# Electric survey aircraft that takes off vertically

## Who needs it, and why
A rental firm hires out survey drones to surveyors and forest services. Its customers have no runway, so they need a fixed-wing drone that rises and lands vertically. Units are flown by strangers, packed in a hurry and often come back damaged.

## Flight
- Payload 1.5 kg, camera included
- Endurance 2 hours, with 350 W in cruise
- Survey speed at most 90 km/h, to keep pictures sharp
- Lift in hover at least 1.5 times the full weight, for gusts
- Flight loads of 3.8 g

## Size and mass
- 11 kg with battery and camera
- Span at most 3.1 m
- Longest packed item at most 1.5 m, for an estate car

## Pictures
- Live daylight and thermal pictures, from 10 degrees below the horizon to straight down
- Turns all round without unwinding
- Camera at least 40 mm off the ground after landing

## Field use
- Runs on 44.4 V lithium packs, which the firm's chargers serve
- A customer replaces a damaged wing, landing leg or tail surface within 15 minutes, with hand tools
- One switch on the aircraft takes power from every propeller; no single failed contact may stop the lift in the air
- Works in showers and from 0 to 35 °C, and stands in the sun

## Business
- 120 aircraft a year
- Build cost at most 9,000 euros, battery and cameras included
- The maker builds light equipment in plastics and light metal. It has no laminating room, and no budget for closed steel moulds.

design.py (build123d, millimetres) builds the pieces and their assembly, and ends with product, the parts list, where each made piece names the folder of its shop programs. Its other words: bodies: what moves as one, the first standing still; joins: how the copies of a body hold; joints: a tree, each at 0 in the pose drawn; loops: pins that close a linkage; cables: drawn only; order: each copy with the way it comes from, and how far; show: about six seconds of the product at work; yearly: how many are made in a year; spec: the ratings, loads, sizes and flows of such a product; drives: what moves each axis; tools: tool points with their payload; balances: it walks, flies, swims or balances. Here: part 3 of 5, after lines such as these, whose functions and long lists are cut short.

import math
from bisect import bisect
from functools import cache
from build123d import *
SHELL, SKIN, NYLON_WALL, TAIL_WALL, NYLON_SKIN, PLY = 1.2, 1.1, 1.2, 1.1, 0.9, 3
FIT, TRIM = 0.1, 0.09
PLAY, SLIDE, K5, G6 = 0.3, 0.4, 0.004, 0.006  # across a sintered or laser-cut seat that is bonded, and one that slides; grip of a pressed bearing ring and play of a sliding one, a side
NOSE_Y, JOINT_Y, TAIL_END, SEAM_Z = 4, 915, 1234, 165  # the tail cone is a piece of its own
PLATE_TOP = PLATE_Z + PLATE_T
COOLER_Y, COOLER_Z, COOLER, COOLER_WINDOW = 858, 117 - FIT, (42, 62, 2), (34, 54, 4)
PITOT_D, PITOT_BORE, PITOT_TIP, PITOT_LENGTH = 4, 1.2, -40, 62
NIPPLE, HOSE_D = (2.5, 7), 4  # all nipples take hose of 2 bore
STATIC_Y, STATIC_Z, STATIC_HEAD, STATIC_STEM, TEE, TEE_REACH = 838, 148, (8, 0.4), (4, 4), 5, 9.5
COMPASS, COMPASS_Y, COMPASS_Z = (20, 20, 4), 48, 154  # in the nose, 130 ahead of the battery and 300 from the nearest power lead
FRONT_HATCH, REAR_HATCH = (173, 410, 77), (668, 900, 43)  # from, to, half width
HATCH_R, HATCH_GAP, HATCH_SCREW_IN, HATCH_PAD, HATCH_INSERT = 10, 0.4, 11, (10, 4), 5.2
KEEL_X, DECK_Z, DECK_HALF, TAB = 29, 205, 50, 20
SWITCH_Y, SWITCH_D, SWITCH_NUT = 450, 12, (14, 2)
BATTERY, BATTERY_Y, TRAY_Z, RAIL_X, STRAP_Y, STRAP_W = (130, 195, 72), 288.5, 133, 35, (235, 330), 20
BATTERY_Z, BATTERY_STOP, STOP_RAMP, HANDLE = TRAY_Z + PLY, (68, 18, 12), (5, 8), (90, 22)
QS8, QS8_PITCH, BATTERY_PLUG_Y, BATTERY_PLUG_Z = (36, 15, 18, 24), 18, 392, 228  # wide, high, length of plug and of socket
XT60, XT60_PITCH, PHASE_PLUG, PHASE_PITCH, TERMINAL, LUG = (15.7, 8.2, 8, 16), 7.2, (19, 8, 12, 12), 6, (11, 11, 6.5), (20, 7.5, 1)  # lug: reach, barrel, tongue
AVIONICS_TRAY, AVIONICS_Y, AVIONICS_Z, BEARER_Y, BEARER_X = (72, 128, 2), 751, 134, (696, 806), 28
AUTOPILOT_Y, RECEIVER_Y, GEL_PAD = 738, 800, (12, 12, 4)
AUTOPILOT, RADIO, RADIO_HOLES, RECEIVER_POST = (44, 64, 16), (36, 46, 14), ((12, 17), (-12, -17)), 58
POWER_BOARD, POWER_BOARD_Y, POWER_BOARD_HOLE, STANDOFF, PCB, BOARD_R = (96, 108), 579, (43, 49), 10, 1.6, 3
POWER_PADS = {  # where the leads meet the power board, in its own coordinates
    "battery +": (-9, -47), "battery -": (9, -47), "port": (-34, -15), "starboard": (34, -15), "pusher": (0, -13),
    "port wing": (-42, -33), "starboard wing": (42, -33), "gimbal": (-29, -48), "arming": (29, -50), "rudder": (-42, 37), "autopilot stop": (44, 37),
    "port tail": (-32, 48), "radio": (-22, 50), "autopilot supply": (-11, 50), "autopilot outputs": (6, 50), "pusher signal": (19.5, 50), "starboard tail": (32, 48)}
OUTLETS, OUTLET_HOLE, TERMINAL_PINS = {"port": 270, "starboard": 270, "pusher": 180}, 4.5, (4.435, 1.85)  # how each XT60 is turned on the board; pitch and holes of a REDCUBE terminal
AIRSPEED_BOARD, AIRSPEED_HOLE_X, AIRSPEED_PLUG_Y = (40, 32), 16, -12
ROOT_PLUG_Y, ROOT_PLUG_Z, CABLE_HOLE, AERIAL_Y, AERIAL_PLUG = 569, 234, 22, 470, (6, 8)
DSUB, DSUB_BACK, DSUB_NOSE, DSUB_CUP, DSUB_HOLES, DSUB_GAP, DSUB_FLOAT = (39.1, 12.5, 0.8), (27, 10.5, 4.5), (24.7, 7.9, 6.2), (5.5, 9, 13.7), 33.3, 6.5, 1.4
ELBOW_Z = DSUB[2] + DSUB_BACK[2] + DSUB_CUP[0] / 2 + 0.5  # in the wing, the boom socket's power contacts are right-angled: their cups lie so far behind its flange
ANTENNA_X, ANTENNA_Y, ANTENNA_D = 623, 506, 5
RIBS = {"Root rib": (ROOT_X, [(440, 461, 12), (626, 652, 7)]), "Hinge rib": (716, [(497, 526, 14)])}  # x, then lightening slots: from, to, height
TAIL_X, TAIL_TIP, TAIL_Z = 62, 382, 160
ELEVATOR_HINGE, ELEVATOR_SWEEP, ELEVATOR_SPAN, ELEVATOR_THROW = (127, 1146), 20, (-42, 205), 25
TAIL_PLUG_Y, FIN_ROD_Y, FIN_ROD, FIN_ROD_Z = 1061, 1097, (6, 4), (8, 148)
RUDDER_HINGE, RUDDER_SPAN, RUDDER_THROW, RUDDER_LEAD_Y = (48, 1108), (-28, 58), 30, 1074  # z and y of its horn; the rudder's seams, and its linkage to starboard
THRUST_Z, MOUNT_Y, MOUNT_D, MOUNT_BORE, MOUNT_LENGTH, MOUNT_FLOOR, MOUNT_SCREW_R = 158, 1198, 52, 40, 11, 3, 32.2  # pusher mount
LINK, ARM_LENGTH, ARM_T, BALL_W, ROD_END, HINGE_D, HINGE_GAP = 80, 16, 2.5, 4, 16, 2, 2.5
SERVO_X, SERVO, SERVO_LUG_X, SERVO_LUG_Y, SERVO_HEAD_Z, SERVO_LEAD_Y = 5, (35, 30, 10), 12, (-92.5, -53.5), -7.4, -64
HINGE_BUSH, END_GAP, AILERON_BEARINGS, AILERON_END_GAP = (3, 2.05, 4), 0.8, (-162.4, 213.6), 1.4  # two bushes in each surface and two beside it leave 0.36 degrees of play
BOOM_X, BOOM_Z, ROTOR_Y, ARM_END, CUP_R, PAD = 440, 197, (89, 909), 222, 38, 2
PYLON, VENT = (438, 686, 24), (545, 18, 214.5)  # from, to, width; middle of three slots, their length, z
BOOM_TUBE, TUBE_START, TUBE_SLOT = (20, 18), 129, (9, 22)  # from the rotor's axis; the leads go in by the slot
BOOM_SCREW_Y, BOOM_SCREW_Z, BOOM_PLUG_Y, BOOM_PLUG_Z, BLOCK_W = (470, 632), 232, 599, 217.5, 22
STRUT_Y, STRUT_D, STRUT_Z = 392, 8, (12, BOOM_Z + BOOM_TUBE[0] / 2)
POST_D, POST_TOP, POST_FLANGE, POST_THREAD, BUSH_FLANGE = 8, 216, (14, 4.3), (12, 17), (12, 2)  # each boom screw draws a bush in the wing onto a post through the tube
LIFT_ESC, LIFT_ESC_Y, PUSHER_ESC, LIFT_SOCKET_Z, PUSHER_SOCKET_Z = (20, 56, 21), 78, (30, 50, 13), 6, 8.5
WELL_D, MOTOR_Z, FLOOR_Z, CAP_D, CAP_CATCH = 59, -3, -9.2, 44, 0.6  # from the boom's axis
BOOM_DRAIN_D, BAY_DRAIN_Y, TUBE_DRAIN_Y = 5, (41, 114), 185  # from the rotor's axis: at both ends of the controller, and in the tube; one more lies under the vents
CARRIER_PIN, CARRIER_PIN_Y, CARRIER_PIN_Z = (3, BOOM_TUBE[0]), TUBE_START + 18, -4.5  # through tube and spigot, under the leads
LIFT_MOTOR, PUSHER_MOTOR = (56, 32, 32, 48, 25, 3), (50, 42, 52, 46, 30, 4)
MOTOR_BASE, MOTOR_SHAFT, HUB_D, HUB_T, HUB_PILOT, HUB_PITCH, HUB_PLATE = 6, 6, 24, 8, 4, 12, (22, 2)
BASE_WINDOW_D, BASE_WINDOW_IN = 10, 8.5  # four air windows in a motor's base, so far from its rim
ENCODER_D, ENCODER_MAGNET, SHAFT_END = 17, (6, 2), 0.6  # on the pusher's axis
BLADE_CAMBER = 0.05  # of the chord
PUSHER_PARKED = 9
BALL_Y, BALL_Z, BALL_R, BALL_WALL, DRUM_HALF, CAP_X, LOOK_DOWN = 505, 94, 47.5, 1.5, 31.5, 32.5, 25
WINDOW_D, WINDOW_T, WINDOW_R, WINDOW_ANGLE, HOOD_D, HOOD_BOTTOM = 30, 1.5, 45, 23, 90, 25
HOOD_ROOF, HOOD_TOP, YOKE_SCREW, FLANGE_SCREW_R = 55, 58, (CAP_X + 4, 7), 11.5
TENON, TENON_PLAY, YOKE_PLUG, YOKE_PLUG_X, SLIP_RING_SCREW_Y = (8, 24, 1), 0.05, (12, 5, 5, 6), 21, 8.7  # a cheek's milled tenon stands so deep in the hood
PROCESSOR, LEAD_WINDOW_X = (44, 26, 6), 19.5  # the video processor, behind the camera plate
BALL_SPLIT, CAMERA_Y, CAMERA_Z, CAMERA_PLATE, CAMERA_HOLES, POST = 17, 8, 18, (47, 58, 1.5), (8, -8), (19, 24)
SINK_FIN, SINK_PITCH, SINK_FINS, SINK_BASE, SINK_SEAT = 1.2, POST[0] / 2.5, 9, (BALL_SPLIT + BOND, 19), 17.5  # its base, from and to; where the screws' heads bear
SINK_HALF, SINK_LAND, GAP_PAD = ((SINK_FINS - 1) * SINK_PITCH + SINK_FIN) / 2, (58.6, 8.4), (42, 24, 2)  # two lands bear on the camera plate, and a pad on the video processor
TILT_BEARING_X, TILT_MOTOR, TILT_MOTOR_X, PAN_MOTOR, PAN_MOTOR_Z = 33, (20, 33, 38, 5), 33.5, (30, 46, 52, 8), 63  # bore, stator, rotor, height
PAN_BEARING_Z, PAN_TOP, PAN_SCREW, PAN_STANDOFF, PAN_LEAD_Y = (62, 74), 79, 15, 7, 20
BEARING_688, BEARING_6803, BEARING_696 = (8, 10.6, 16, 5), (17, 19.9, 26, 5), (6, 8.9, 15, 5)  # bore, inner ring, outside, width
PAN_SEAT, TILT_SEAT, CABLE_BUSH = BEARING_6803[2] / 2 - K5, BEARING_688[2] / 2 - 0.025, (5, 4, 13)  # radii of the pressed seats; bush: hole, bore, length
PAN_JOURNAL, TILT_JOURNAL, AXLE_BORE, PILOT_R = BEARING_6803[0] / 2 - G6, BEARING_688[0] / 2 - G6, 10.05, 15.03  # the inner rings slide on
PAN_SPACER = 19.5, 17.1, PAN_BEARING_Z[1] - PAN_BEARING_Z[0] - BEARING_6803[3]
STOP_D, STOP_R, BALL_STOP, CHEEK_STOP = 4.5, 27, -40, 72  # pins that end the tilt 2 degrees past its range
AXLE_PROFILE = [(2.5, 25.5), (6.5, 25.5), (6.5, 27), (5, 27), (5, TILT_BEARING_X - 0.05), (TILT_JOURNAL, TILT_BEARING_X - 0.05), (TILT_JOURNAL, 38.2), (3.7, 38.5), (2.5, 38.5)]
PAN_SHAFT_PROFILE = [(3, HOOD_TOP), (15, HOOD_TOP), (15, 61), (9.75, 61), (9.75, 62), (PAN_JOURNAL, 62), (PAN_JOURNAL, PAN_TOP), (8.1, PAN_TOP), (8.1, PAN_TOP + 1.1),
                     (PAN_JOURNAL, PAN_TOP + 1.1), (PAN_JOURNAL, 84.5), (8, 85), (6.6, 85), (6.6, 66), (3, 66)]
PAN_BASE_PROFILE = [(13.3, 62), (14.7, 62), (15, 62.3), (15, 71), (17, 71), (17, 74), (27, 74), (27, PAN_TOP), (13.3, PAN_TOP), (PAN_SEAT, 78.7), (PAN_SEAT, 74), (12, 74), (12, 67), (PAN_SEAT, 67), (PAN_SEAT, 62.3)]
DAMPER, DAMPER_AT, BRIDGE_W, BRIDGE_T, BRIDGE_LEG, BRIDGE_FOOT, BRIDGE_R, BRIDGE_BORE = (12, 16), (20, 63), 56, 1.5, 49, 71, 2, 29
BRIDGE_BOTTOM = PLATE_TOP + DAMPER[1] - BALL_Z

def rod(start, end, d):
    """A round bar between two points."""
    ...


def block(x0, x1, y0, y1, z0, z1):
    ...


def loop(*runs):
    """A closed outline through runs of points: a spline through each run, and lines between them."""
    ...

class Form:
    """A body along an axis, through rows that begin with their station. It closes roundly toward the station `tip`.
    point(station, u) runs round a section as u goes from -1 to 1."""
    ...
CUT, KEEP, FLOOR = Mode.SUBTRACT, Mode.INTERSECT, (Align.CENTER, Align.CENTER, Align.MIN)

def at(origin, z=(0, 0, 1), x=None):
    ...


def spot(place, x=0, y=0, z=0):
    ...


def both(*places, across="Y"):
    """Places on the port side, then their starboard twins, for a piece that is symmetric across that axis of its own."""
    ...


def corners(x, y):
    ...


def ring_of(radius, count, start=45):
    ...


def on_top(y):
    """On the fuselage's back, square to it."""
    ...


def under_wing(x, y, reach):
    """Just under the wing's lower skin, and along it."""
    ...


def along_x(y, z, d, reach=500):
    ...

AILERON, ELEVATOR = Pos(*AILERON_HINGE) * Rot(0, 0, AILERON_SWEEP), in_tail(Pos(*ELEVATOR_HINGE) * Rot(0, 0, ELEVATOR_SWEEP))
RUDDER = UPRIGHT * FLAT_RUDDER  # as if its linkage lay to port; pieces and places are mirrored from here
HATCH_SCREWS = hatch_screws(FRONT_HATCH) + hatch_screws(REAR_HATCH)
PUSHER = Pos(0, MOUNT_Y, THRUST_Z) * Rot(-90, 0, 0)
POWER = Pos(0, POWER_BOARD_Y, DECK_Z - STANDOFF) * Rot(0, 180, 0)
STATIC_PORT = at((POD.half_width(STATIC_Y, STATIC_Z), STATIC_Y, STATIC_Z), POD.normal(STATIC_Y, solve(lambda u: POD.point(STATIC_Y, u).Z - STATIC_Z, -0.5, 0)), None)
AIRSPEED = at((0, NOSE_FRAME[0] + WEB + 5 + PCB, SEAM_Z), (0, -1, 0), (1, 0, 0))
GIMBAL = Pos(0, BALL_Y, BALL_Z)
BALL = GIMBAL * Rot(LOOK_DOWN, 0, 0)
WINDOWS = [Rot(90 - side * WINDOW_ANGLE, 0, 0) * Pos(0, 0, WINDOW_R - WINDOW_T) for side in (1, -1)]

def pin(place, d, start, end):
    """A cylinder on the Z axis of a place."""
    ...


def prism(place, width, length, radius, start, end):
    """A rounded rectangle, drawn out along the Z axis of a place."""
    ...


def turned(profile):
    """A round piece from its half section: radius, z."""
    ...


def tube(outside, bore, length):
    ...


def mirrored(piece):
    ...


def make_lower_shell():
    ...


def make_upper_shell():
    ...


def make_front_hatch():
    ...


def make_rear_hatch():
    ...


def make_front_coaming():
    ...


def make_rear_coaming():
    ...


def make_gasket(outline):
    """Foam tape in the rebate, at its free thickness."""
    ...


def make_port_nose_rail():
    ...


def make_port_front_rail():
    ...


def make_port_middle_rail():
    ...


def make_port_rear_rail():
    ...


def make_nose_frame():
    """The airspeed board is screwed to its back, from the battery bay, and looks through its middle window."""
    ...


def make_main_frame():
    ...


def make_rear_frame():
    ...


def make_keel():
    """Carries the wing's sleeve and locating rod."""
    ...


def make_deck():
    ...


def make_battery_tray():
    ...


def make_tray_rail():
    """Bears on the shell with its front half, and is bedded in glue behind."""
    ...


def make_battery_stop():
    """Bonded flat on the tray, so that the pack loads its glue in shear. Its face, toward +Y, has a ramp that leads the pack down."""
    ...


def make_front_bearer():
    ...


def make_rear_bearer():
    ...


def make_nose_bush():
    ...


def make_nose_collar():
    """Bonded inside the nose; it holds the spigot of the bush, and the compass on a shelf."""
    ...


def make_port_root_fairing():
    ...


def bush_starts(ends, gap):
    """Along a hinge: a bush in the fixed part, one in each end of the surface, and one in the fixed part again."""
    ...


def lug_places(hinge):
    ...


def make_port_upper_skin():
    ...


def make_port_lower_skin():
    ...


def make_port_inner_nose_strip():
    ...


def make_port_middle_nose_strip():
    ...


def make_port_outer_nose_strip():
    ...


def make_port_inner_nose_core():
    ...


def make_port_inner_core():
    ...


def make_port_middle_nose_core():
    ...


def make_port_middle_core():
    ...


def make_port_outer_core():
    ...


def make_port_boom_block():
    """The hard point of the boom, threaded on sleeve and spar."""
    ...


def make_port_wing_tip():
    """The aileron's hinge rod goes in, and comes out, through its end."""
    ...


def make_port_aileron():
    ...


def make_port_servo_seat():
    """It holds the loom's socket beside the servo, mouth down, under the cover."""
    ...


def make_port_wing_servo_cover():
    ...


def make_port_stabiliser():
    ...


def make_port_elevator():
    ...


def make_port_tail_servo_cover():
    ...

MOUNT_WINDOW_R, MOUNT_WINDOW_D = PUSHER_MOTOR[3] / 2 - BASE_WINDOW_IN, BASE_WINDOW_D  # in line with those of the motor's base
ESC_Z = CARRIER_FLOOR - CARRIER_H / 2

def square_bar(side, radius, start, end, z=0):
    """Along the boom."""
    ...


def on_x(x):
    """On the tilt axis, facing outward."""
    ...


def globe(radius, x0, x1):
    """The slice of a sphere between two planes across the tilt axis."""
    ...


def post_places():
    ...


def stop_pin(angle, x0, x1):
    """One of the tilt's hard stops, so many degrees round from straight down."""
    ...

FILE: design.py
def make_camera_ball():
    with BuildPart() as bosses:
        add([pin(place, 6, -60, 0) for place in post_places()])
        add([pin(place, WINDOW_D + 3, -1.5, 5) for place in WINDOWS])
        add([pin(on_x(x), 15, 0, 5) for x in (AXLE_PROFILE[2][1], -AXLE_PROFILE[2][1])])
    with BuildPart() as ball:
        add(globe(BALL_R, -DRUM_HALF, DRUM_HALF))
        add(globe(BALL_R - BALL_WALL, 2 - DRUM_HALF, DRUM_HALF - 2).cut(bosses.part), mode=CUT)
        add(block(-60, 60, BALL_SPLIT, 60, -60, 60), mode=CUT)
        _, stator, rotor, height = TILT_MOTOR
        add(turned([(stator / 2 + 1, DRUM_HALF), (rotor / 2 + 1.5, DRUM_HALF), (rotor / 2 + 1.5, TILT_MOTOR_X + height), (rotor / 2 + 0.05, TILT_MOTOR_X + height),
                    (rotor / 2 + 0.05, TILT_MOTOR_X), (stator / 2 + 1, TILT_MOTOR_X)]).rotate(Axis.Y, 90))  # collar of the tilt motor's magnet ring
        add([stop_pin(BALL_STOP, side * DRUM_HALF, side * (DRUM_HALF + 3)) for side in (1, -1)])
        add(along_x(0, 0, AXLE_BORE), mode=CUT)
        for place in WINDOWS:
            add([pin(place, WINDOW_D + PLAY, 0, 5), pin(place, WINDOW_D - 3, -3, 0)], mode=CUT)
        add([pin(place, 1.7, -9.5, 0) for place in post_places()], mode=CUT)
    return ball.part


def sink_lands():
    """On the camera plate, behind the cameras, facing back."""
    return [at((0, CAMERA_Y + CAMERA_PLATE[2], side * (CAMERA_PLATE[1] - SINK_LAND[1]) / 2), (0, 1, 0), (1, 0, 0)) for side in (1, -1)]


def sink_channels():
    """X of the gaps between the fins."""
    return [(k - (SINK_FINS - 2) / 2) * SINK_PITCH for k in range(SINK_FINS - 1)]


def make_ball_cover():
    """A finned heat sink, sealed to the ball with silicone. Its lands centre it between the ball's sides, and are screwed to the camera plate on heat paste. Fins and seam"""
    inside, floor = SINK_BASE
    gap, plate = SINK_PITCH - SINK_FIN, CAMERA_Y + CAMERA_PLATE[2]
    with BuildPart() as cover:
        add(globe(BALL_R, -SINK_HALF, SINK_HALF))
        add(block(-60, 60, -60, inside, -60, 60), mode=CUT)
        add([block(x - gap / 2, x + gap / 2, floor, 60, -60, 60) for x in sink_channels()], mode=CUT)
        add([prism(place, *SINK_LAND, 2, 0, inside - plate) for place in sink_lands()])
        for place in post_places():
            add([pin(place, 4.6, SINK_SEAT - CAMERA_Y, 40), pin(place, 2.4, 0, 20)], mode=CUT)
    return cover.part


def make_camera_plate():
    with BuildPart() as plate:
        with BuildSketch(Plane.XZ) as outline:
            RectangleRounded(*CAMERA_PLATE[:2], 4.5)
            with Locations(*corners(*POST), *[(x, z) for x in CAMERA_HOLES for z in (CAMERA_Z, -CAMERA_Z)]):
                Circle(1.2, mode=CUT)
            with Locations((LEAD_WINDOW_X, 0), (-LEAD_WINDOW_X, 0)):
                RectangleRounded(5, 14, 2, mode=CUT)  # leads to the video processor
        extrude(amount=-CAMERA_PLATE[2])
    return plate.part


def tenon_outline(play=0):
    """Of the port cheek, seen from above."""
    return Pos(YOKE_SCREW[0], 0) * SlotOverall(TENON[1] + play, TENON[0] + play, rotation=90, mode=Mode.PRIVATE)


def tenon(start, play=0):
    return Solid.extrude(tenon_outline(play).face().moved(Pos(0, 0, start)), (0, 0, HOOD_ROOF + TENON[2] - start))


def make_yoke_cheek():
    """A side cap of the ball, with its arm up to the hood. Its tenon is milled from the bearing's seat, so that both bearings lie in line."""
    bearing_end, top, head = TILT_BEARING_X + BEARING_688[3], HOOD_ROOF + TENON[2], tenon(HOOD_ROOF - 0.5)
    with BuildPart() as cheek:
        add(Solid.make_sphere(BALL_R, Plane.YZ, angle1=math.degrees(math.asin(CAP_X / BALL_R))))
        add([block(CAP_X, CAP_X + TENON[0], -TENON[1] / 2, TENON[1] / 2, 20, HOOD_ROOF - 0.5), head])
        hollow = Solid.make_sphere(BALL_R - BALL_WALL, Plane.YZ, angle1=35)
        add(hollow.cut(pin(on_x(TILT_BEARING_X), TILT_MOTOR[0], 0, 20), *[stop_pin(angle, CAP_X, 45) for angle in (CHEEK_STOP, -CHEEK_STOP)]), mode=CUT)
        add([pin(on_x(TILT_BEARING_X), 2 * TILT_SEAT, 0, BEARING_688[3]), pin(on_x(bearing_end), 13, 0, 6)], mode=CUT)
        add([rod((bearing_end + 3, 0, 0), (bearing_end + 3, 0, 12), 4.2), block(CAP_X, CAP_X + 5, -2.2, 2.2, 24, top)], mode=CUT)  # cable way
        add([pin(Pos(YOKE_SCREW[0], y, top), 1.7, -9, 0) for y in (YOKE_SCREW[1], -YOKE_SCREW[1])], mode=CUT)
    return cheek.part


def make_tilt_axle():
    return turned(AXLE_PROFILE)


def make_pan_hood():
    r, rotor, top = HOOD_D / 2, PAN_MOTOR[2] / 2, PAN_MOTOR_Z + PAN_MOTOR[3]
    mortise = tenon(HOOD_ROOF, TENON_PLAY)
    with BuildPart() as hood:
        add(turned([(6, HOOD_ROOF), (r - BALL_WALL, HOOD_ROOF), (r - BALL_WALL, HOOD_BOTTOM), (r, HOOD_BOTTOM), (r, HOOD_TOP - 1), (r - 1, HOOD_TOP), (rotor + 2, HOOD_TOP), (rotor + 2, top + 1.5),
                    (rotor + 0.55, top + 1.5), (rotor + 0.05, top + 1), (rotor + 0.05, PAN_MOTOR_Z), (rotor - 1.5, PAN_MOTOR_Z), (rotor - 1.5, HOOD_TOP + 1), (PILOT_R, HOOD_TOP + 1), (PILOT_R, HOOD_TOP), (6, HOOD_TOP)]))
        add([mortise, mortise.mirror(Plane.YZ)], mode=CUT)
        with Locations(*[(x, y, HOOD_TOP) for x, y in corners(*YOKE_SCREW)]):
            Hole(1.2)
        with Locations(*[(x, y, HOOD_TOP) for x, y in ring_of(FLANGE_SCREW_R, 3, 90)]):
            Hole(1.45)
    return hood.part


def make_pan_shaft():
    with BuildPart() as shaft:
        add(turned(PAN_SHAFT_PROFILE))
        add([pin(Pos(x, y, HOOD_TOP), 2.5, 0, 3) for x, y in ring_of(FLANGE_SCREW_R, 3, 90)], mode=CUT)  # M2.5
    return shaft.part


def make_pan_spacer():
    """Between the inner rings of the two pan bearings."""
    return tube(*PAN_SPACER)


def make_pan_base():
    with BuildPart() as base:
        add(turned(PAN_BASE_PROFILE))
        add([pin(Pos(x, y, PAN_TOP), 3, -6, 0) for x, y in corners(PAN_SCREW, PAN_SCREW)], mode=CUT)  # M3
        add(pin(Pos(0, PAN_LEAD_Y, PAN_TOP), CABLE_BUSH[0], -6, 0), mode=CUT)  # motor lead
    return base.part


def make_gimbal_bridge():
    t, r = BRIDGE_T, BRIDGE_R
    upper = [(BRIDGE_FOOT, BRIDGE_BOTTOM + t), (BRIDGE_LEG + t, BRIDGE_BOTTOM + t), (BRIDGE_LEG + t, PAN_TOP + t)]
    lower = [(BRIDGE_LEG, PAN_TOP), (BRIDGE_LEG, BRIDGE_BOTTOM), (BRIDGE_FOOT, BRIDGE_BOTTOM)]
    with BuildPart() as bridge:
        with BuildSketch(Plane.YZ) as section:
            Polygon(*upper, *[(-y, z) for y, z in upper[::-1] + lower[::-1]], *lower, align=None)
            for (y, z), radius in ((upper[1], r), (upper[2], r + t), (lower[0], r), (lower[1], r + t)):
                fillet([v for v in section.vertices() if abs(abs(v.X) - y) + abs(v.Y - z) < 0.01], radius)
        extrude(amount=BRIDGE_W / 2, both=True)
        with Locations(*[(x, y, PAN_TOP + t) for x, y in corners(PAN_SCREW, PAN_SCREW) + corners(*DAMPER_AT)]):
            Hole(1.7)
        with Locations((0, 0, PAN_TOP + t)):
            Hole(BRIDGE_BORE / 2)
        with Locations((0, PAN_LEAD_Y, PAN_TOP + t)):
            Hole(CABLE_BUSH[0] / 2)  # motor lead
    return bridge.part


# ---------------------------------------------------------------- starboard pieces
def make_starboard_root_fairing():
    return mirrored(make_port_root_fairing())


def make_starboard_nose_rail():
    return mirrored(make_port_nose_rail())


def make_starboard_front_rail():
    return mirrored(make_port_front_rail())


def make_starboard_middle_rail():
    return mirrored(make_port_middle_rail())


def make_starboard_rear_rail():
    return mirrored(make_port_rear_rail())


def make_starboard_upper_skin():
    return mirrored(make_port_upper_skin())


def make_starboard_lower_skin():
    return mirrored(make_port_lower_skin())


def make_starboard_inner_nose_strip():
    return mirrored(make_port_inner_nose_strip())


def make_starboard_middle_nose_strip():
    return mirrored(make_port_middle_nose_strip())


def make_starboard_outer_nose_strip():
    return mirrored(make_port_outer_nose_strip())


def make_starboard_inner_nose_core():
    return mirrored(make_port_inner_nose_core())


def make_starboard_inner_core():
    return mirrored(make_port_inner_core())


def make_starboard_middle_nose_core():
    return mirrored(make_port_middle_nose_core())


def make_starboard_middle_core():
    return mirrored(make_port_middle_core())


def make_starboard_outer_core():
    return mirrored(make_port_outer_core())


def make_starboard_boom_block():
    return mirrored(make_port_boom_block())


def make_starboard_wing_tip():
    return mirrored(make_port_wing_tip())


def make_starboard_aileron():
    return mirrored(make_port_aileron())

def make_starboard_servo_seat():
    return mirrored(make_port_servo_seat())


def make_starboard_wing_servo_cover():
    return mirrored(make_port_wing_servo_cover())


def make_starboard_stabiliser():
    return mirrored(make_port_stabiliser())


def make_starboard_elevator():
    return mirrored(make_port_elevator())


def make_starboard_tail_servo_cover():
    return mirrored(make_port_tail_servo_cover())


# ---------------------------------------------------------------- circuit boards, bare
def board(size, holes, d):
    with BuildPart() as part:
        with BuildSketch():
            RectangleRounded(*size, BOARD_R)
            with Locations(*holes):
                Circle(d / 2, mode=CUT)
        extrude(amount=PCB)
    return part.part


def outlet_pins(name):
    """Minus and plus of an XT60 on the power board."""
    return [tuple(spot(Pos(*POWER_PADS[name]) * Rot(0, 0, OUTLETS[name]), way * XT60_PITCH / 2))[:2] for way in (-1, 1)]


def terminal_pins(x=0, y=0):
    return [(x + i * TERMINAL_PINS[0], y + j * TERMINAL_PINS[0]) for i in (-1, 0, 1) for j in (-1, 0, 1)]


def make_power_board():
    with BuildPart() as part:
        add(board(POWER_BOARD, corners(*POWER_BOARD_HOLE), 3.2))
        with Locations(*[place for name in OUTLETS for place in outlet_pins(name)]):
            Hole(OUTLET_HOLE / 2)
        with Locations(*terminal_pins(*POWER_PADS["battery +"]), *terminal_pins(*POWER_PADS["battery -"])):
            Hole(TERMINAL_PINS[1] / 2)
    return part.part


def make_airspeed_board():
    return board(AIRSPEED_BOARD, [(AIRSPEED_HOLE_X, 0), (-AIRSPEED_HOLE_X, 0)], 2.2)


# ---------------------------------------------------------------- bought parts
HEADS = {2: 3.8, 2.5: 4.5, 3: 5.5, 4: 7, 5: 8.5}


def screw(standard, d, length):
    """The face that bears on the work is at z = 0."""
    r = d / 2
    head = {"ISO4762": [(r, 0), (HEADS.get(d, 0) / 2, 0), (HEADS.get(d, 0) / 2, 0.9 * d), (HEADS.get(d, 0) / 2 - 0.08 * d, d), (0, d)],
            "ISO7380": [(r, 0), (0.95 * d, 0), (0.95 * d, 0.1 * d), (0.75 * d, 0.35 * d), (0.42 * d, 0.55 * d), (0, 0.55 * d)],
            "ISO10642": [(r, -0.62 * d), (1.12 * d, 0), (0, 0)],
            "TAPPING": [(r, 0), (0.95 * d, 0), (0.95 * d, 0.45 * d), (0.63 * d, 0.83 * d), (0, 0.83 * d)]}[standard]
    point = 0.8 * d if standard == "TAPPING" else 0.12 * d
    with BuildPart() as part:
        add(turned([(0, -length), (max(r - point, 0.2), -length), (r, point - length), *head]))
        with BuildSketch(Plane.XY.offset(head[-1][1])):
            RegularPolygon(0.33 * d, 6, major_radius=False)
        extrude(amount=-0.35 * d, mode=CUT)
    return part.part


def insert(d, length):
    return turned([(d / 2, 0), (d / 2 + 0.5, 0), (d / 2 + 0.5, -length), (d / 2, -length)])


def make_standoff(length, stud=0):
    with BuildPart() as part:
        with BuildSketch():
            RegularPolygon(2.75, 6, major_radius=False)
        extrude(amount=length)
        add(pin(Pos(), 3, 1.2 if stud else 0, length), mode=CUT)
        if stud:
            add(pin(Pos(), 3, -stud, 0))
    return part.part


def make_nut(d, flats, height):
    with BuildPart() as part:
        with BuildSketch():
            RegularPolygon(flats / 2, 6, major_radius=False)
            Circle(d / 2, mode=CUT)
        extrude(amount=height)
    return part.part


def make_inner_ring(bearing):
    return tube(bearing[1], bearing[0], bearing[3])


def make_outer_ring(bearing):
    return tube(bearing[2], bearing[1] + 0.45, bearing[3])


def make_circlip(groove, outside, thick):
    with BuildPart() as clip:
        add(tube(outside, groove, thick))
        add(block(0, outside, -0.15 * groove, 0.15 * groove, 0, thick), mode=CUT)
    return clip.part


def make_thumb_screw():
    """DIN 653, M3 x 10."""
    with BuildPart() as part:
        add(turned([(0, -10), (1.15, -10), (1.5, -9.65), (1.5, 0), (5.6, 0), (6, 0.4), (6, 2.1), (5.6, 2.5), (0, 2.5)]))
        with PolarLocations(6.15, 24):
            Cylinder(0.45, 6, mode=CUT)
    return part.part


def make_pitot():
    """It takes the total pressure at its tip."""
    r, (nipple, length), bore = PITOT_D / 2, NIPPLE, PITOT_BORE / 2
    return turned([(bore, 0), (1, 0), (r, 2.5), (r, PITOT_LENGTH), (nipple / 2, PITOT_LENGTH), (nipple / 2, PITOT_LENGTH + length), (bore, PITOT_LENGTH + length)])


def make_static_port():
    """Its thin head lies on the skin, at z = 0."""
    (head, high), (stem, deep), (nipple, length), bore = STATIC_HEAD, STATIC_STEM, NIPPLE, PITOT_BORE / 2
    return turned([(bore, high), (head / 2 - 1, high), (head / 2, 0.1), (head / 2, 0), (stem / 2, 0), (stem / 2, -deep), (nipple / 2, -deep), (nipple / 2, -deep - length), (bore, -deep - length)])


def make_hose_tee():
    """Its branch points along -Y."""
    with BuildPart() as tee:
        Box(TEE, TEE, TEE)
        add([along_x(0, 0, NIPPLE[0], TEE_REACH), rod((0, 0, 0), (0, -TEE_REACH, 0), NIPPLE[0])])
        add([along_x(0, 0, PITOT_BORE), rod((0, 0.3, 0), (0, -TEE_REACH, 0), PITOT_BORE - 0.2)], mode=CUT)
    return tee.part


def d_shell(grow, start, end):
    """The D that keys a module connector."""
    x, y = DSUB_NOSE[0] / 2 + grow, DSUB_NOSE[1] / 2 + grow
    with BuildPart() as shell:
        with BuildSketch(Plane.XY.offset(start)) as outline:
            Trapezoid(2 * x, 2 * y, 80)
            fillet(outline.vertices(), 2.5 + grow)
        extrude(amount=end - start)
    return shell.part


def dsub_back(way, cups=True):
    """Flange, insulator and the two power contacts' straight cups, from the flange's face toward +Z (1) or -Z (-1)."""
    with BuildPart() as back:
        add(prism(Pos(), *DSUB[:2], 1, *sorted((0, way * DSUB[2]))))
        add(prism(Pos(), *DSUB_BACK[:2], 2, *sorted((0, way * (DSUB[2] + DSUB_BACK[2])))))
        if cups:
            add([pin(Pos(side * DSUB_CUP[2] / 2, 0), DSUB_CUP[0], 0, way * DSUB_CUP[1]) for side in (1, -1)])
        add([pin(Pos(side * DSUB_HOLES / 2, 0), 3.05, -1, 1) for side in (1, -1)], mode=CUT)
    return back.part


def make_module_plug():
    with BuildPart() as plug:
        add([dsub_back(-1), d_shell(0.6, 0, 6)])
        add(d_shell(0.2, 0, 6), mode=CUT)
    return plug.part


def make_module_socket():
    """In the frame of its plug."""
    with BuildPart() as socket:
        add([dsub_back(1).moved(Pos(0, 0, DSUB_GAP)), d_shell(0, DSUB_GAP - DSUB_NOSE[2], DSUB_GAP)])
    return socket.part


def make_boom_socket():
    """In the frame of its plug. Its cups open along +Y, which is inboard in both wings."""
    z, mouth = DSUB_GAP + ELBOW_Z, DSUB_BACK[1] / 2
    with BuildPart() as socket:
        add([dsub_back(1, cups=False).moved(Pos(0, 0, DSUB_GAP)), d_shell(0, DSUB_GAP - DSUB_NOSE[2], DSUB_GAP)])
        for x in (DSUB_CUP[2] / 2, -DSUB_CUP[2] / 2):
            add([pin(Pos(x, 0), 3.6, DSUB_GAP, z), rod((x, -2.5, z), (x, mouth, z), DSUB_CUP[0])])
            add(rod((x, 0, z), (x, mouth, z), 4.2), mode=CUT)
    return socket.part


def make_aerial_plug():
    r, length = AERIAL_PLUG[0] / 2, AERIAL_PLUG[1]
    return turned([(0, -length), (r, -length), (r, 0), (1.7, 0), (1.7, 3.3), (1.3, 3.8), (0, 3.8)])


def make_aerial_socket():
    r, length = AERIAL_PLUG[0] / 2, AERIAL_PLUG[1]
    return turned([(0, 4), (1.75, 4), (1.75, 0.8), (2.5, 0), (r, 0), (r, length), (0, length)])


def make_terminal():
    """Its nine pins are soldered through the board."""
    with BuildPart() as terminal:
        Box(*TERMINAL, align=FLOOR)
        add([pin(Pos(x, y), TERMINAL_PINS[1] - 0.2, -PCB - 0.5, 0) for x, y in terminal_pins()])
        add(pin(Pos(), 5, 0.6, TERMINAL[2]), mode=CUT)
    return terminal.part


def make_lug():
    """Its barrel points along -Y."""
    reach, barrel, tongue = LUG
    with BuildPart() as lug:
        add([pin(Pos(), TERMINAL[0], 0, tongue), block(-3, 3, -12, 0, 0, tongue), rod((0, -8, barrel / 2), (0, -reach, barrel / 2), barrel)])
        add(pin(Pos(), 5.3, 0, tongue), mode=CUT)
    return lug.part


def make_plug(size, play=-0.01):
    """Keyed by the cut corners at the -x end of its tongue, the minus pole of an XT60. The tongue grips as its sprung contacts do; it meets its socket at z = 0."""
    long, wide, depth, socket = size
    with BuildPart() as plug:
        Box(long, wide, depth, align=(Align.CENTER, Align.CENTER, Align.MAX))
        add(plug_tongue(size, play, socket / 2 - 0.2))
    return plug.part


def plug_tongue(size, play, depth):
    x, y = size[0] * 0.42 - play, size[1] * 0.32 - play
    with BuildPart() as tongue:
        with BuildSketch():
            Polygon((x, y), (y / 2 - x, y), (-x, y / 2), (-x, -y / 2), (y / 2 - x, -y), (x, -y), align=None)
        extrude(amount=depth)
    return tongue.part


def make_socket(size):
    with BuildPart() as socket:
        Box(size[0], size[1], size[3], align=FLOOR)
        add(plug_tongue(size, 0, size[3] / 2), mode=CUT)
    return socket.part


def make_outlet():
    """An XT60 socket that stands on the board, with its two pins through it."""
    with BuildPart() as socket:
        add(make_socket(XT60))
        add([pin(Pos(way * XT60_PITCH / 2, 0, XT60[3]), OUTLET_HOLE - 0.2, 0, PCB + 1) for way in (1, -1)])
    return socket.part


def make_battery():
    with BuildPart() as pack:
        Box(*BATTERY, align=FLOOR)
        fillet(pack.edges().filter_by(Axis.Y), 4)
    return pack.part


def make_handle():
    """A loop of webbing on the pack's top, to lift it by."""
    half, high = HANDLE[0] / 2, HANDLE[1]
    line = [(half + 15, 0), (half, 0), (half - 12, high), (12 - half, high), (-half, 0), (-half - 15, 0)]
    with BuildPart() as handle:
        with BuildSketch(Plane.XZ):
            Polygon(*line, *[(x + math.copysign(0.9, x), z + 1.5) for x, z in reversed(line)], align=None)
        extrude(amount=STRAP_W / 2, both=True)
    return handle.part


def make_strap():
    height = BATTERY[2] + PLY
    with BuildPart() as strap:
        with BuildSketch(Plane.XZ):
            with Locations((0, height / 2)):
                RectangleRounded(BATTERY[0] + 3, height + 3, 2)
                RectangleRounded(BATTERY[0], height, 0.5, mode=CUT)
        extrude(amount=STRAP_W / 2, both=True)
    return strap.part


def controller_socket(size, way, z):
    """In the front (-1) or rear (1) end of a speed controller, facing in."""
    return at((0, way * size[1] / 2, z), (0, -way, 0), (1, 0, 0))


def make_controller(size, fins, *sockets):
    """A potted speed controller with its capacitors, under a heat sink. Sockets: place and size."""
    width, length, height = size
    with BuildPart() as unit:
        Box(width, length, height, align=FLOOR)
        with Locations((0, 0, height)), GridLocations(3, 1, int(width // 3), 1):
            Box(1.8, length - 6, 2 * fins, mode=CUT)
        add([plug_tongue(plug, 0, plug[3] / 2).moved(place) for place, plug in sockets], mode=CUT)
    return unit.part


def make_pusher_encoder():
    """A board, and a chip that looks along -Z through the middle of the mount."""
    with BuildPart() as encoder:
        Cylinder(ENCODER_D / 2, PCB, align=FLOOR)
        add(block(-2.5, 2.5, -2.2, 2.2, -1, 0))
    return encoder.part


def make_phase_bush():
    with BuildPart() as bush:
        add(tube(MOUNT_WINDOW_D - FIT, 8, MOUNT_FLOOR))
        add(block(0, MOUNT_WINDOW_D, -0.2, 0.2, 0, MOUNT_FLOOR), mode=CUT)
    return bush.part


def make_boom_tube():
    """In the saddle's frame. It comes cut to length and drilled for posts, strut, pins and drains, with a slot in its top."""
    start, end = ROTOR_Y[0] + TUBE_START, ROTOR_Y[1] - TUBE_START
    with BuildPart() as part:
        add(square_bar(BOOM_TUBE[0], 1.3, start, end, BOOM_Z))
        add(square_bar(BOOM_TUBE[1], 0.3, start, end, BOOM_Z), mode=CUT)
        add([pin(Pos(0, y, BOOM_Z), POST_D + 0.1, -20, 20) for y in BOOM_SCREW_Y], mode=CUT)
        add(pin(Pos(0, STRUT_Y, BOOM_Z), STRUT_D + FIT, -20, 20), mode=CUT)
        add([along_x(y, BOOM_Z + CARRIER_PIN_Z, CARRIER_PIN[0] + FIT) for y in (ROTOR_Y[0] + CARRIER_PIN_Y, ROTOR_Y[1] - CARRIER_PIN_Y)], mode=CUT)
        add([pin(Pos(0, y, BOOM_Z), BOOM_DRAIN_D, -20, 0) for y in (ROTOR_Y[0] + TUBE_DRAIN_Y, VENT[0], ROTOR_Y[1] - TUBE_DRAIN_Y)], mode=CUT)
        add(prism(Pos(0, BOOM_PLUG_Y, BOOM_Z), *TUBE_SLOT, 3, 0, 20), mode=CUT)
    return part.part


def make_dowel(size):
    r, length = size[0] / 2, size[1]
    return turned([(0, 0), (r - 0.3, 0), (r, 0.6), (r, length - 0.6), (r - 0.3, length), (0, length)])


def make_module(size):
    with BuildPart() as unit:
        add(prism(Pos(), *size[:2], 2, 0, size[2]))
    return unit.part


def make_autopilot():
    with BuildPart() as unit:
        add(prism(Pos(), *AUTOPILOT[:2], 4, 0, AUTOPILOT[2]))
        with Locations((0, 0, AUTOPILOT[2])), GridLocations(24, 14, 2, 4):
            Box(12, 4.5, 8, mode=CUT)  # its sockets
    return unit.part


def make_gel_pad():
    with BuildPart() as pad:
        Box(*GEL_PAD, align=FLOOR)
    return pad.part


def make_receiver():
    return turned([(1.5, 0), (7, 0), (7, 2), (4, 4), (4, RECEIVER_POST), (24, RECEIVER_POST), (24, RECEIVER_POST + 10), (20, RECEIVER_POST + 15), (0, RECEIVER_POST + 15), (0, 6), (1.5, 6)])


def make_radio():
    with BuildPart() as unit:
        add(prism(Pos(), *RADIO[:2], 2, 0, RADIO[2]))
        add([rod((x, 0, 7), (x, -RADIO[1] / 2 - 6, 7), 6) for x in (13, -13)])  # aerial sockets
        add([pin(Pos(x, y), 3, 0, 6) for x, y in RADIO_HOLES], mode=CUT)
    return unit.part


def make_switch():
    """Its button lies sunk in a guard ring."""
    return turned([(0, -16), (SWITCH_D / 2, -16), (SWITCH_D / 2, 0), (9, 0), (8.5, 5), (7.5, 5), (6.5, 1.6), (4.5, 1.6), (4.5, 2.4), (0, 2.6)])


def make_antenna():
    with BuildPart() as blade:
        with BuildSketch():
            Ellipse(3.6, 13)
        with BuildSketch(Plane((0, 2, -5))):
            Ellipse(1.2, 9)
        loft()
        add(pin(Pos(), ANTENNA_D, 0, 6))
    return blade.part


def coil_span(motor):
    """The teeth reach from this radius to that."""
    return 16, motor[0] / 2 - 3, 10, motor[1] - 10


def make_stator(motor):
    """Open base, bearing tube and a stack of 24 teeth."""
    _, length, _, base, circle, thread = motor
    root, tip, low, high = coil_span(motor)
    seat, top, width = BEARING_696[2] / 2, length - 8, BEARING_696[3]
    with BuildPart() as stator:
        add(turned([(seat, 0), (base / 2, 0), (base / 2, MOTOR_BASE), (9.5, MOTOR_BASE), (9.5, low), (root, low), (root, high), (9.5, high), (9.5, top), (seat, top),
                    (seat, top - width), (6, top - width), (6, 2 + width), (seat, 2 + width)]))
        with BuildSketch(Plane.XY.offset(low)):
            with PolarLocations((root + tip) / 2 - 0.5, 24):
                Rectangle(tip - root, 1.8)
            with PolarLocations(tip - 0.5, 24):
                Rectangle(0.9, 4.4)
        extrude(amount=high - low)
        add([pin(Pos(x, y), thread, 0, MOTOR_BASE) for x, y in ring_of(circle / 2, 4)], mode=CUT)
        add([pin(Pos(x, y), BASE_WINDOW_D - 0.2, 0, MOTOR_BASE) for x, y in ring_of(base / 2 - BASE_WINDOW_IN, 4, 0)], mode=CUT)  # cooling air
    return stator.part


def make_winding(motor):
    root, tip, low, high = coil_span(motor)
    with BuildPart() as coils:
        with Locations((0, 0, (low + high) / 2)), PolarLocations((root + tip - 1) / 2, 24):
            Box(tip - root - 1.4, 3.9, high - low + 4)
            Box(tip - root, 1.8, high - low, mode=CUT)
        add(tube(2 * root + 3, 2 * root - 1, 1.5).moved(Pos(0, 0, low - 2.5)))
    return coils.part


def make_rotor(motor):
    """Bell, 28 magnets, hub and shaft."""
    d, length, seat = motor[:3]
    _, _, low, high = coil_span(motor)
    r, shaft = d / 2, MOTOR_SHAFT / 2 - 0.02
    with BuildPart() as rotor:
        add(turned([(0, SHAFT_END), (shaft, SHAFT_END), (shaft, 1.2), (2.5, 1.2), (2.5, 2), (shaft, 2), (shaft, length - 8), (4.4, length - 8), (4.4, length - 7.5), (9, length - 7.5), (9, length - 5), (r - 1, length - 5),
                    (r - 1, MOTOR_BASE + 0.5), (r, MOTOR_BASE + 0.5), (r, length - 4.5), (r - 2, length - 2.5), (10, length - 2.5), (10, seat), (HUB_PILOT / 2, seat), (HUB_PILOT / 2, seat + 5), (0, seat + 5)]))
        with Locations((0, 0, (low + high) / 2)), PolarLocations(r - 1.7, 28):
            Box(1.8, 4.2, high - low)
        with Locations((0, 0, length - 4)), PolarLocations(r / 2 + 4, 6):
            Cylinder(r / 2 - 7.5, 3.2, mode=CUT)  # cooling air
        add([pin(Pos(x, 0, seat), 3, -7, 0) for x in (HUB_PITCH / 2, -HUB_PITCH / 2)], mode=CUT)
    return rotor.part


def make_propeller(rows, hand):
    """Two blades along X, pulling toward +Z; hand 1 turns counter-clockwise seen from there."""
    blade = Form(rows, (1, 0, 0), tip=rows[-1][0] + 8)

    def outline(r):
        lead, trail, pitch, thick, rise = blade.row(r)
        plane = Plane.YZ.offset(r).shift_origin((r, 0, HUB_T / 2 + rise)).rotated((hand * pitch, 0, 0))
        arch = BLADE_CAMBER * (lead - trail) * min(pitch / 7, 1)
        return loop(*[[plane.from_local_coords((hand * ((lead + trail) + (lead - trail) * math.cos(a)) / 2, (thick / 2 * (1 + 0.3 * math.cos(a)) + arch * math.sin(a)) * math.sin(a)))
                       for a in (math.pi * (half + k / 8) for k in range(9))] for half in (0, 1)])

    one = Solid.make_loft([outline(r) for r in blade.stations(rows[0][0], rows[-1][0])])
    with BuildPart() as propeller:
        Cylinder(HUB_D / 2, HUB_T, align=FLOOR)
        add([one, one.rotate(Axis.Z, 180)])
        add([pin(Pos(x, 0), d, 0, HUB_T) for x, d in ((0, HUB_PILOT + 0.05), (HUB_PITCH / 2, 3.2), (-HUB_PITCH / 2, 3.2))], mode=CUT)
    return propeller.part


def make_servo():
    """In the frame of its hinge."""
    with BuildPart() as case:
        with Locations((SERVO_X + SERVO[0] / 2, sum(SERVO_LUG_Y) / 2)):
            Box(*SERVO)
        fillet(case.edges().filter_by(Axis.X), 1)
        add(prism(Pos(SERVO_LUG_X, sum(SERVO_LUG_Y) / 2), 7, SERVO_LUG_Y[1] - SERVO_LUG_Y[0] + 7, 3, -1, 1))
        add([pin(Pos(SERVO_LUG_X, y), 2.3, -1, 1) for y in SERVO_LUG_Y], mode=CUT)
        add(rod((SERVO_X, -LINK, 0), (SERVO_X + 6, -LINK, 0), 5.05), mode=CUT)
    return case.part


def make_servo_arm():
    """The splined output and its arm, about the X axis."""
    with BuildPart() as arm:
        with BuildSketch(Plane.YZ):
            Circle(4)
            Polygon((-3.6, 0), (-2.8, -ARM_LENGTH), (2.8, -ARM_LENGTH), (3.6, 0), align=None)
            with Locations((0, -ARM_LENGTH)):
                Circle(2.8)
                Circle(1, mode=CUT)
        extrude(amount=ARM_T / 2, both=True)
        add([rod((0, 0, 0), (SERVO_X - 0.2, 0, 0), 7), rod((0, 0, 0), (SERVO_X + 5.8, 0, 0), 5)])
    return arm.part


def make_rod_end():
    """Its eye is on the Z axis, its shank along X."""
    with BuildPart() as end:
        Cylinder(2.8, 2.6)
        add(rod((2.3, 0, 0), (ROD_END, 0, 0), 3.4))
        Cylinder(1.85, 4, mode=CUT)
        add(rod((ROD_END / 2, 0, 0), (ROD_END, 0, 0), 2), mode=CUT)
    return end.part


def make_rod_ball():
    return turned([(1.03, -BALL_W / 2), (1.5, -BALL_W / 2), (1.82, -0.9), (1.82, 0.9), (1.5, BALL_W / 2), (1.03, BALL_W / 2)])


def make_torque_stator(motor):
    bore, outside, _, height = motor
    with BuildPart() as stator:
        add(tube(outside, bore + 0.05, height))
        with Locations((0, 0, height / 2)), PolarLocations(outside / 2, 12):
            Box(outside / 2 - bore / 2 + 2, 1.2, height, mode=CUT)
    return stator.part


def make_torque_rotor(motor):
    return tube(motor[2], motor[1] + 0.7, motor[3])


def make_camera(body):
    """Its back is at z = 0, and it looks along +Z."""
    width, length = body
    with BuildPart() as camera:
        add(prism(Pos(), width, width, 2, 0, length))
        add(turned([(0, length), (8.5, length), (8.5, 32), (10, 33), (10, 41), (8.5, 41), (7.5, 39.5), (0, 40.5)]))
        add([pin(Pos(x, 0), 2, 0, 4.5) for x in CAMERA_HOLES], mode=CUT)
    return camera.part


def make_inertial_sensor():
    with BuildPart() as sensor:
        Box(20, 11, 1.6, align=FLOOR)
        Box(5, 5, 3, align=FLOOR)
    return sensor.part


def make_gimbal_controller():
    with BuildPart() as unit:
        add(board((48, 48), corners(PAN_SCREW, PAN_SCREW), 3.2))
        Hole(6.4, 2 * PCB)
        with Locations((0, 0, PCB)), PolarLocations(18.5, 4):
            Box(7, 10, 3, align=FLOOR)  # drivers and sockets
        with Locations((10.5, 0, -1.4)):
            Box(4, 4, 1.4, align=FLOOR)  # encoder head
        for y in (SLIP_RING_SCREW_Y, -SLIP_RING_SCREW_Y):
            add(pin(Pos(0, y), 4, -1.4, 0))  # M2 nuts for the slip ring
            add(pin(Pos(0, y), 2, -1.4, PCB), mode=CUT)
    return unit.part


def make_slip_ring():
    with BuildPart() as capsule:
        add(turned([(0, 0), (6.2, 0), (6.2, 19.1), (11, 19.1), (11, 21), (0, 21)]))
        add([pin(Pos(0, y), 2.2, 19, 21) for y in (SLIP_RING_SCREW_Y, -SLIP_RING_SCREW_Y)], mode=CUT)
    return capsule.part


def make_slip_ring_rotor():
    return turned([(0, -12), (2.25, -12), (2.25, -4), (4.5, -4), (4.5, -0.05), (0, -0.05)])


def make_damper():
    r, h = DAMPER[0] / 2, DAMPER[1]
    return turned([(1.5, 0), (r, 0), (r, 3), (r - 1.5, h / 2), (r, h - 3), (r, h), (1.5, h), (1.5, h - 5.5), (0, h - 5.5), (0, 5.5), (1.5, 5.5)])


# ---------------------------------------------------------------- where the copies go
def copies(piece, places):
    return [place * piece for place in places]


def down(place):
    return place * Rot(180, 0, 0)


def spanwise(x, y, z):
    """Z to port, X aft."""
    return at((x, y, z), (1, 0, 0), (0, 1, 0))


def lengthwise(x, y, z):
    return at((x, y, z), (0, 1, 0), (1, 0, 0))


def rib_places(name):
    return [Pos(RIBS[name][0], 0, 0), Pos(-RIBS[name][0] - PLY, 0, 0)]


SIDES = (BOOM_X, -BOOM_X)
CUPS = [Pos(x, y, BOOM_Z) * Rot(0, 0, turn) for x in SIDES for y, turn in zip(ROTOR_Y, (0, 180))]  # port front, port rear, starboard front, starboard rear
LIFTS = [cup * Pos(0, 0, MOTOR_Z) * Rot(0, 0, 90) for cup in CUPS]
LIFT_HUBS = [motor * Pos(0, 0, LIFT_MOTOR[2]) for motor in LIFTS]
PUSHER_ROTOR = PUSHER * Rot(0, 0, PUSHER_PARKED)
PUSHER_HUB = PUSHER_ROTOR * Pos(0, 0, PUSHER_MOTOR[2])
HUB_TOPS = [hub * Pos(0, 0, HUB_T) for hub in (*LIFT_HUBS, PUSHER_HUB)]
HINGES = (AILERON, ELEVATOR, RUDDER)  # five linkages: port aileron, port elevator, starboard aileron, starboard elevator, rudder
HINGE_BUSHES = [hinge * spanwise(x, 0, 0) for hinge, *bearings in zip(HINGES, (AILERON_BEARINGS, ELEVATOR_SPAN, RUDDER_SPAN), (AILERON_END_GAP, END_GAP, END_GAP)) for x in bush_starts(*bearings)]
BALLS = [hinge * at((-ARM_T / 2 - BALL_W / 2, y, -ARM_LENGTH), (-1, 0, 0), (0, way, 0)) for hinge in HINGES for y, way in ((-LINK, 1), (0, -1))]
LUGS = [down(place) for hinge in HINGES for place in lug_places(hinge)]
TAIL_JOINT, BATTERY_JOINT = at((TAIL_X, TAIL_PLUG_Y, TAIL_Z), (-1, 0, 0), (0, 1, 0)), lengthwise(0, BATTERY_PLUG_Y, BATTERY_PLUG_Z)
OUTLET_JOINTS = [down(POWER * Pos(*POWER_PADS[name], PCB + XT60[3]) * Rot(0, 0, turn)) for name, turn in OUTLETS.items()]
TERMINALS = [Pos(spot(POWER, *POWER_PADS["battery " + pole])) for pole in "+-"]
YOKE_JOINTS = both(GIMBAL * at((YOKE_PLUG_X, 0, HOOD_ROOF - YOKE_PLUG[1] / 2), (-1, 0, 0), (0, 1, 0)))
LIFT_CONTROLLERS, PUSHER_CONTROLLER = [cup * Pos(0, LIFT_ESC_Y, ESC_Z) for cup in CUPS], Pos(0, COOLER_Y, COOLER_Z)
LIFT_PHASES, LIFT_SUPPLY, PUSHER_PHASES = controller_socket(LIFT_ESC, -1, LIFT_SOCKET_Z), controller_socket(LIFT_ESC, 1, LIFT_SOCKET_Z), controller_socket(PUSHER_ESC, 1, PUSHER_SOCKET_Z)
PITOT = lengthwise(0, PITOT_TIP, SEAM_Z)
STATIC_TEE = Pos(0, STATIC_Y, STATIC_Z + 12)  # above the ports, so that both hoses drain outward
ANTENNA = under_wing(ANTENNA_X, ANTENNA_Y, 13)
TRAY_TOP = AVIONICS_Z + AVIONICS_TRAY[2]
TRAY_SCREWS = [Pos(x, y, AVIONICS_Z) for y in BEARER_Y for x in (BEARER_X, -BEARER_X)]
STANDOFFS = [Pos(x, POWER_BOARD_Y + y, DECK_Z - STANDOFF) for x, y in corners(*POWER_BOARD_HOLE)]
DAMPERS = [Pos(x, BALL_Y + y, PLATE_TOP) for x, y in corners(*DAMPER_AT)]
PAN_POSTS = [GIMBAL * Pos(x, y, PAN_TOP + BRIDGE_T) for x, y in corners(PAN_SCREW, PAN_SCREW)]
CAMERAS = [BALL * at((0, CAMERA_Y, z), (0, -1, 0), (1, 0, 0)) for z in (CAMERA_Z, -CAMERA_Z)]
TILT_BEARINGS = [GIMBAL * on_x(x) for x in (TILT_BEARING_X, -TILT_BEARING_X)]
PAN_BEARINGS = [GIMBAL * Pos(0, 0, z) for z in PAN_BEARING_Z]
CONTROLLER_Z = PAN_TOP + BRIDGE_T + PAN_STANDOFF
SLIP_RING = GIMBAL * Pos(0, 0, 70)
SPAR_LENGTH, AILERON_ROD, ELEVATOR_ROD, RUDDER_ROD = 1021, (-169, 478), (-67, 214), (-45, 66)
PUSHROD = LINK - 20

if __name__ == "__main__":
    button, m2_nut = screw("ISO7380", 3, 6), make_nut(2, 4, 1.6)
    pointed, m3_insert = screw("TAPPING", 2.2, 9.5), insert(3, 4)
    motor_bearing, motor_clip = tube(BEARING_696[2], BEARING_696[0], BEARING_696[3]), make_circlip(5, 11, 0.7)
    assembly = Compound(children=[
        Location() * make_lower_shell(),  # Lower shell-1
        Location() * make_upper_shell(),  # Upper shell-1
        Location() * make_front_hatch(),  # Front hatch-1
        Location() * make_rear_hatch(),  # Rear hatch-1
        Location() * make_front_coaming(),  # Front coaming-1
        Location() * make_rear_coaming(),  # Rear coaming-1
        Location() * make_gasket(FRONT_HATCH),  # Front gasket-1
        Location() * make_gasket(REAR_HATCH),  # Rear gasket-1
        *copies(make_thumb_screw(), HATCH_SCREWS),  # Hatch screw
        *copies(tube(6.5, 2.96, 0.6), [place * Pos(0, 0, -HATCH_PAD[1] - 0.8) for place in HATCH_SCREWS]),  # Screw keeper
        *copies(m3_insert, [place * Pos(0, 0, -HATCH_INSERT) for place in HATCH_SCREWS]),  # Hatch insert
        Location() * make_nose_frame(),  # Nose frame-1
        Location() * make_main_frame(),  # Main frame-1
        Location() * make_rear_frame(),  # Rear frame-1
        Location() * make_port_nose_rail(),  # Port nose rail-1
        Location() * make_port_front_rail(),  # Port front rail-1
        Location() * make_port_middle_rail(),  # Port middle rail-1
        Location() * make_port_rear_rail(),  # Port rear rail-1
        Location() * make_starboard_nose_rail(),  # Starboard nose rail-1
        Location() * make_starboard_front_rail(),  # Starboard front rail-1
        Location() * make_starboard_middle_rail(),  # Starboard middle rail-1
        Location() * make_starboard_rear_rail(),  # Starboard rear rail-1
        *copies(make_keel(), [Pos(KEEL_X, 0, 0), Pos(-KEEL_X - PLY, 0, 0)]),  # Keel
        Pos(0, 0, DECK_Z) * make_deck(),  # Deck-1
        Pos(0, 0, TRAY_Z) * make_battery_tray(),  # Battery tray-1
        *copies(make_tray_rail(), [Pos(RAIL_X, 0, 0), Pos(-RAIL_X - PLY, 0, 0)]),  # Tray rail
        *copies(make_battery_stop(), [Pos(0, BATTERY_Y, BATTERY_Z) * Rot(0, 0, turn) * Pos(0, -(BATTERY[1] + 1) / 2) for turn in (0, 180)]),  # Battery stop
        Pos(0, BATTERY_Y, BATTERY_Z) * make_battery(),  # Battery-1
        Pos(0, BATTERY_Y, BATTERY_Z + BATTERY[2]) * make_handle(),  # Battery handle-1
        *copies(make_strap(), [Pos(0, y, TRAY_Z) for y in STRAP_Y]),  # Battery strap
        BATTERY_JOINT * make_socket(QS8),  # Battery socket-1
        BATTERY_JOINT * make_plug(QS8),  # Battery plug-1
        lengthwise(0, 0, SEAM_Z) * make_nose_bush(),  # Nose bush-1
        Location() * make_nose_collar(),  # Nose collar-1
        PITOT * make_pitot(),  # Pitot-1

        *copies(make_static_port(), both(STATIC_PORT)),  # Static port
        STATIC_TEE * make_hose_tee(),  # Static tee-1
        Pos(0, COMPASS_Y, COMPASS_Z) * make_module(COMPASS),  # Compass-1
        AIRSPEED * make_airspeed_board(),  # Airspeed board-1
        *copies(screw("TAPPING", 2.2, 6.5), [down(AIRSPEED * Pos(x, 0)) for x in (AIRSPEED_HOLE_X, -AIRSPEED_HOLE_X)]),  # Airspeed screw
        POWER * make_power_board(),  # Power board-1
        *copies(make_outlet(), OUTLET_JOINTS),  # Power outlet
        *copies(make_terminal(), TERMINALS),  # Battery terminal
        *copies(make_lug(), [place * Pos(0, 0, TERMINAL[2]) for place in TERMINALS]),  # Battery lug
        *copies(screw("ISO7380", 5, 6), [place * Pos(0, 0, TERMINAL[2] + LUG[2]) for place in TERMINALS]),  # Terminal screw
        *copies(make_plug(XT60), [place * LIFT_SUPPLY for place in LIFT_CONTROLLERS] + OUTLET_JOINTS),  # Power plug
        *copies(make_plug(PHASE_PLUG), [place * LIFT_PHASES for place in LIFT_CONTROLLERS] + [PUSHER_CONTROLLER * PUSHER_PHASES]),  # Motor plug
        *copies(make_standoff(STANDOFF), STANDOFFS),  # Standoff
        *copies(button, [down(place * Pos(0, 0, -PCB)) for place in STANDOFFS]),  # Board screw
        *copies(screw("ISO7380", 3, 8), [place * Pos(0, 0, STANDOFF + PLY) for place in STANDOFFS]),  # Deck screw
        on_top(SWITCH_Y) * Pos(0, 0, 0.02) * make_switch(),  # Arming switch-1
        down(on_top(SWITCH_Y) * Pos(0, 0, -SHELL - FIT)) * make_nut(SWITCH_D, *SWITCH_NUT),  # Switch nut-1
        Location() * make_front_bearer(),  # Front bearer-1
        Location() * make_rear_bearer(),  # Rear bearer-1
        *copies(m3_insert, TRAY_SCREWS),  # Tray insert
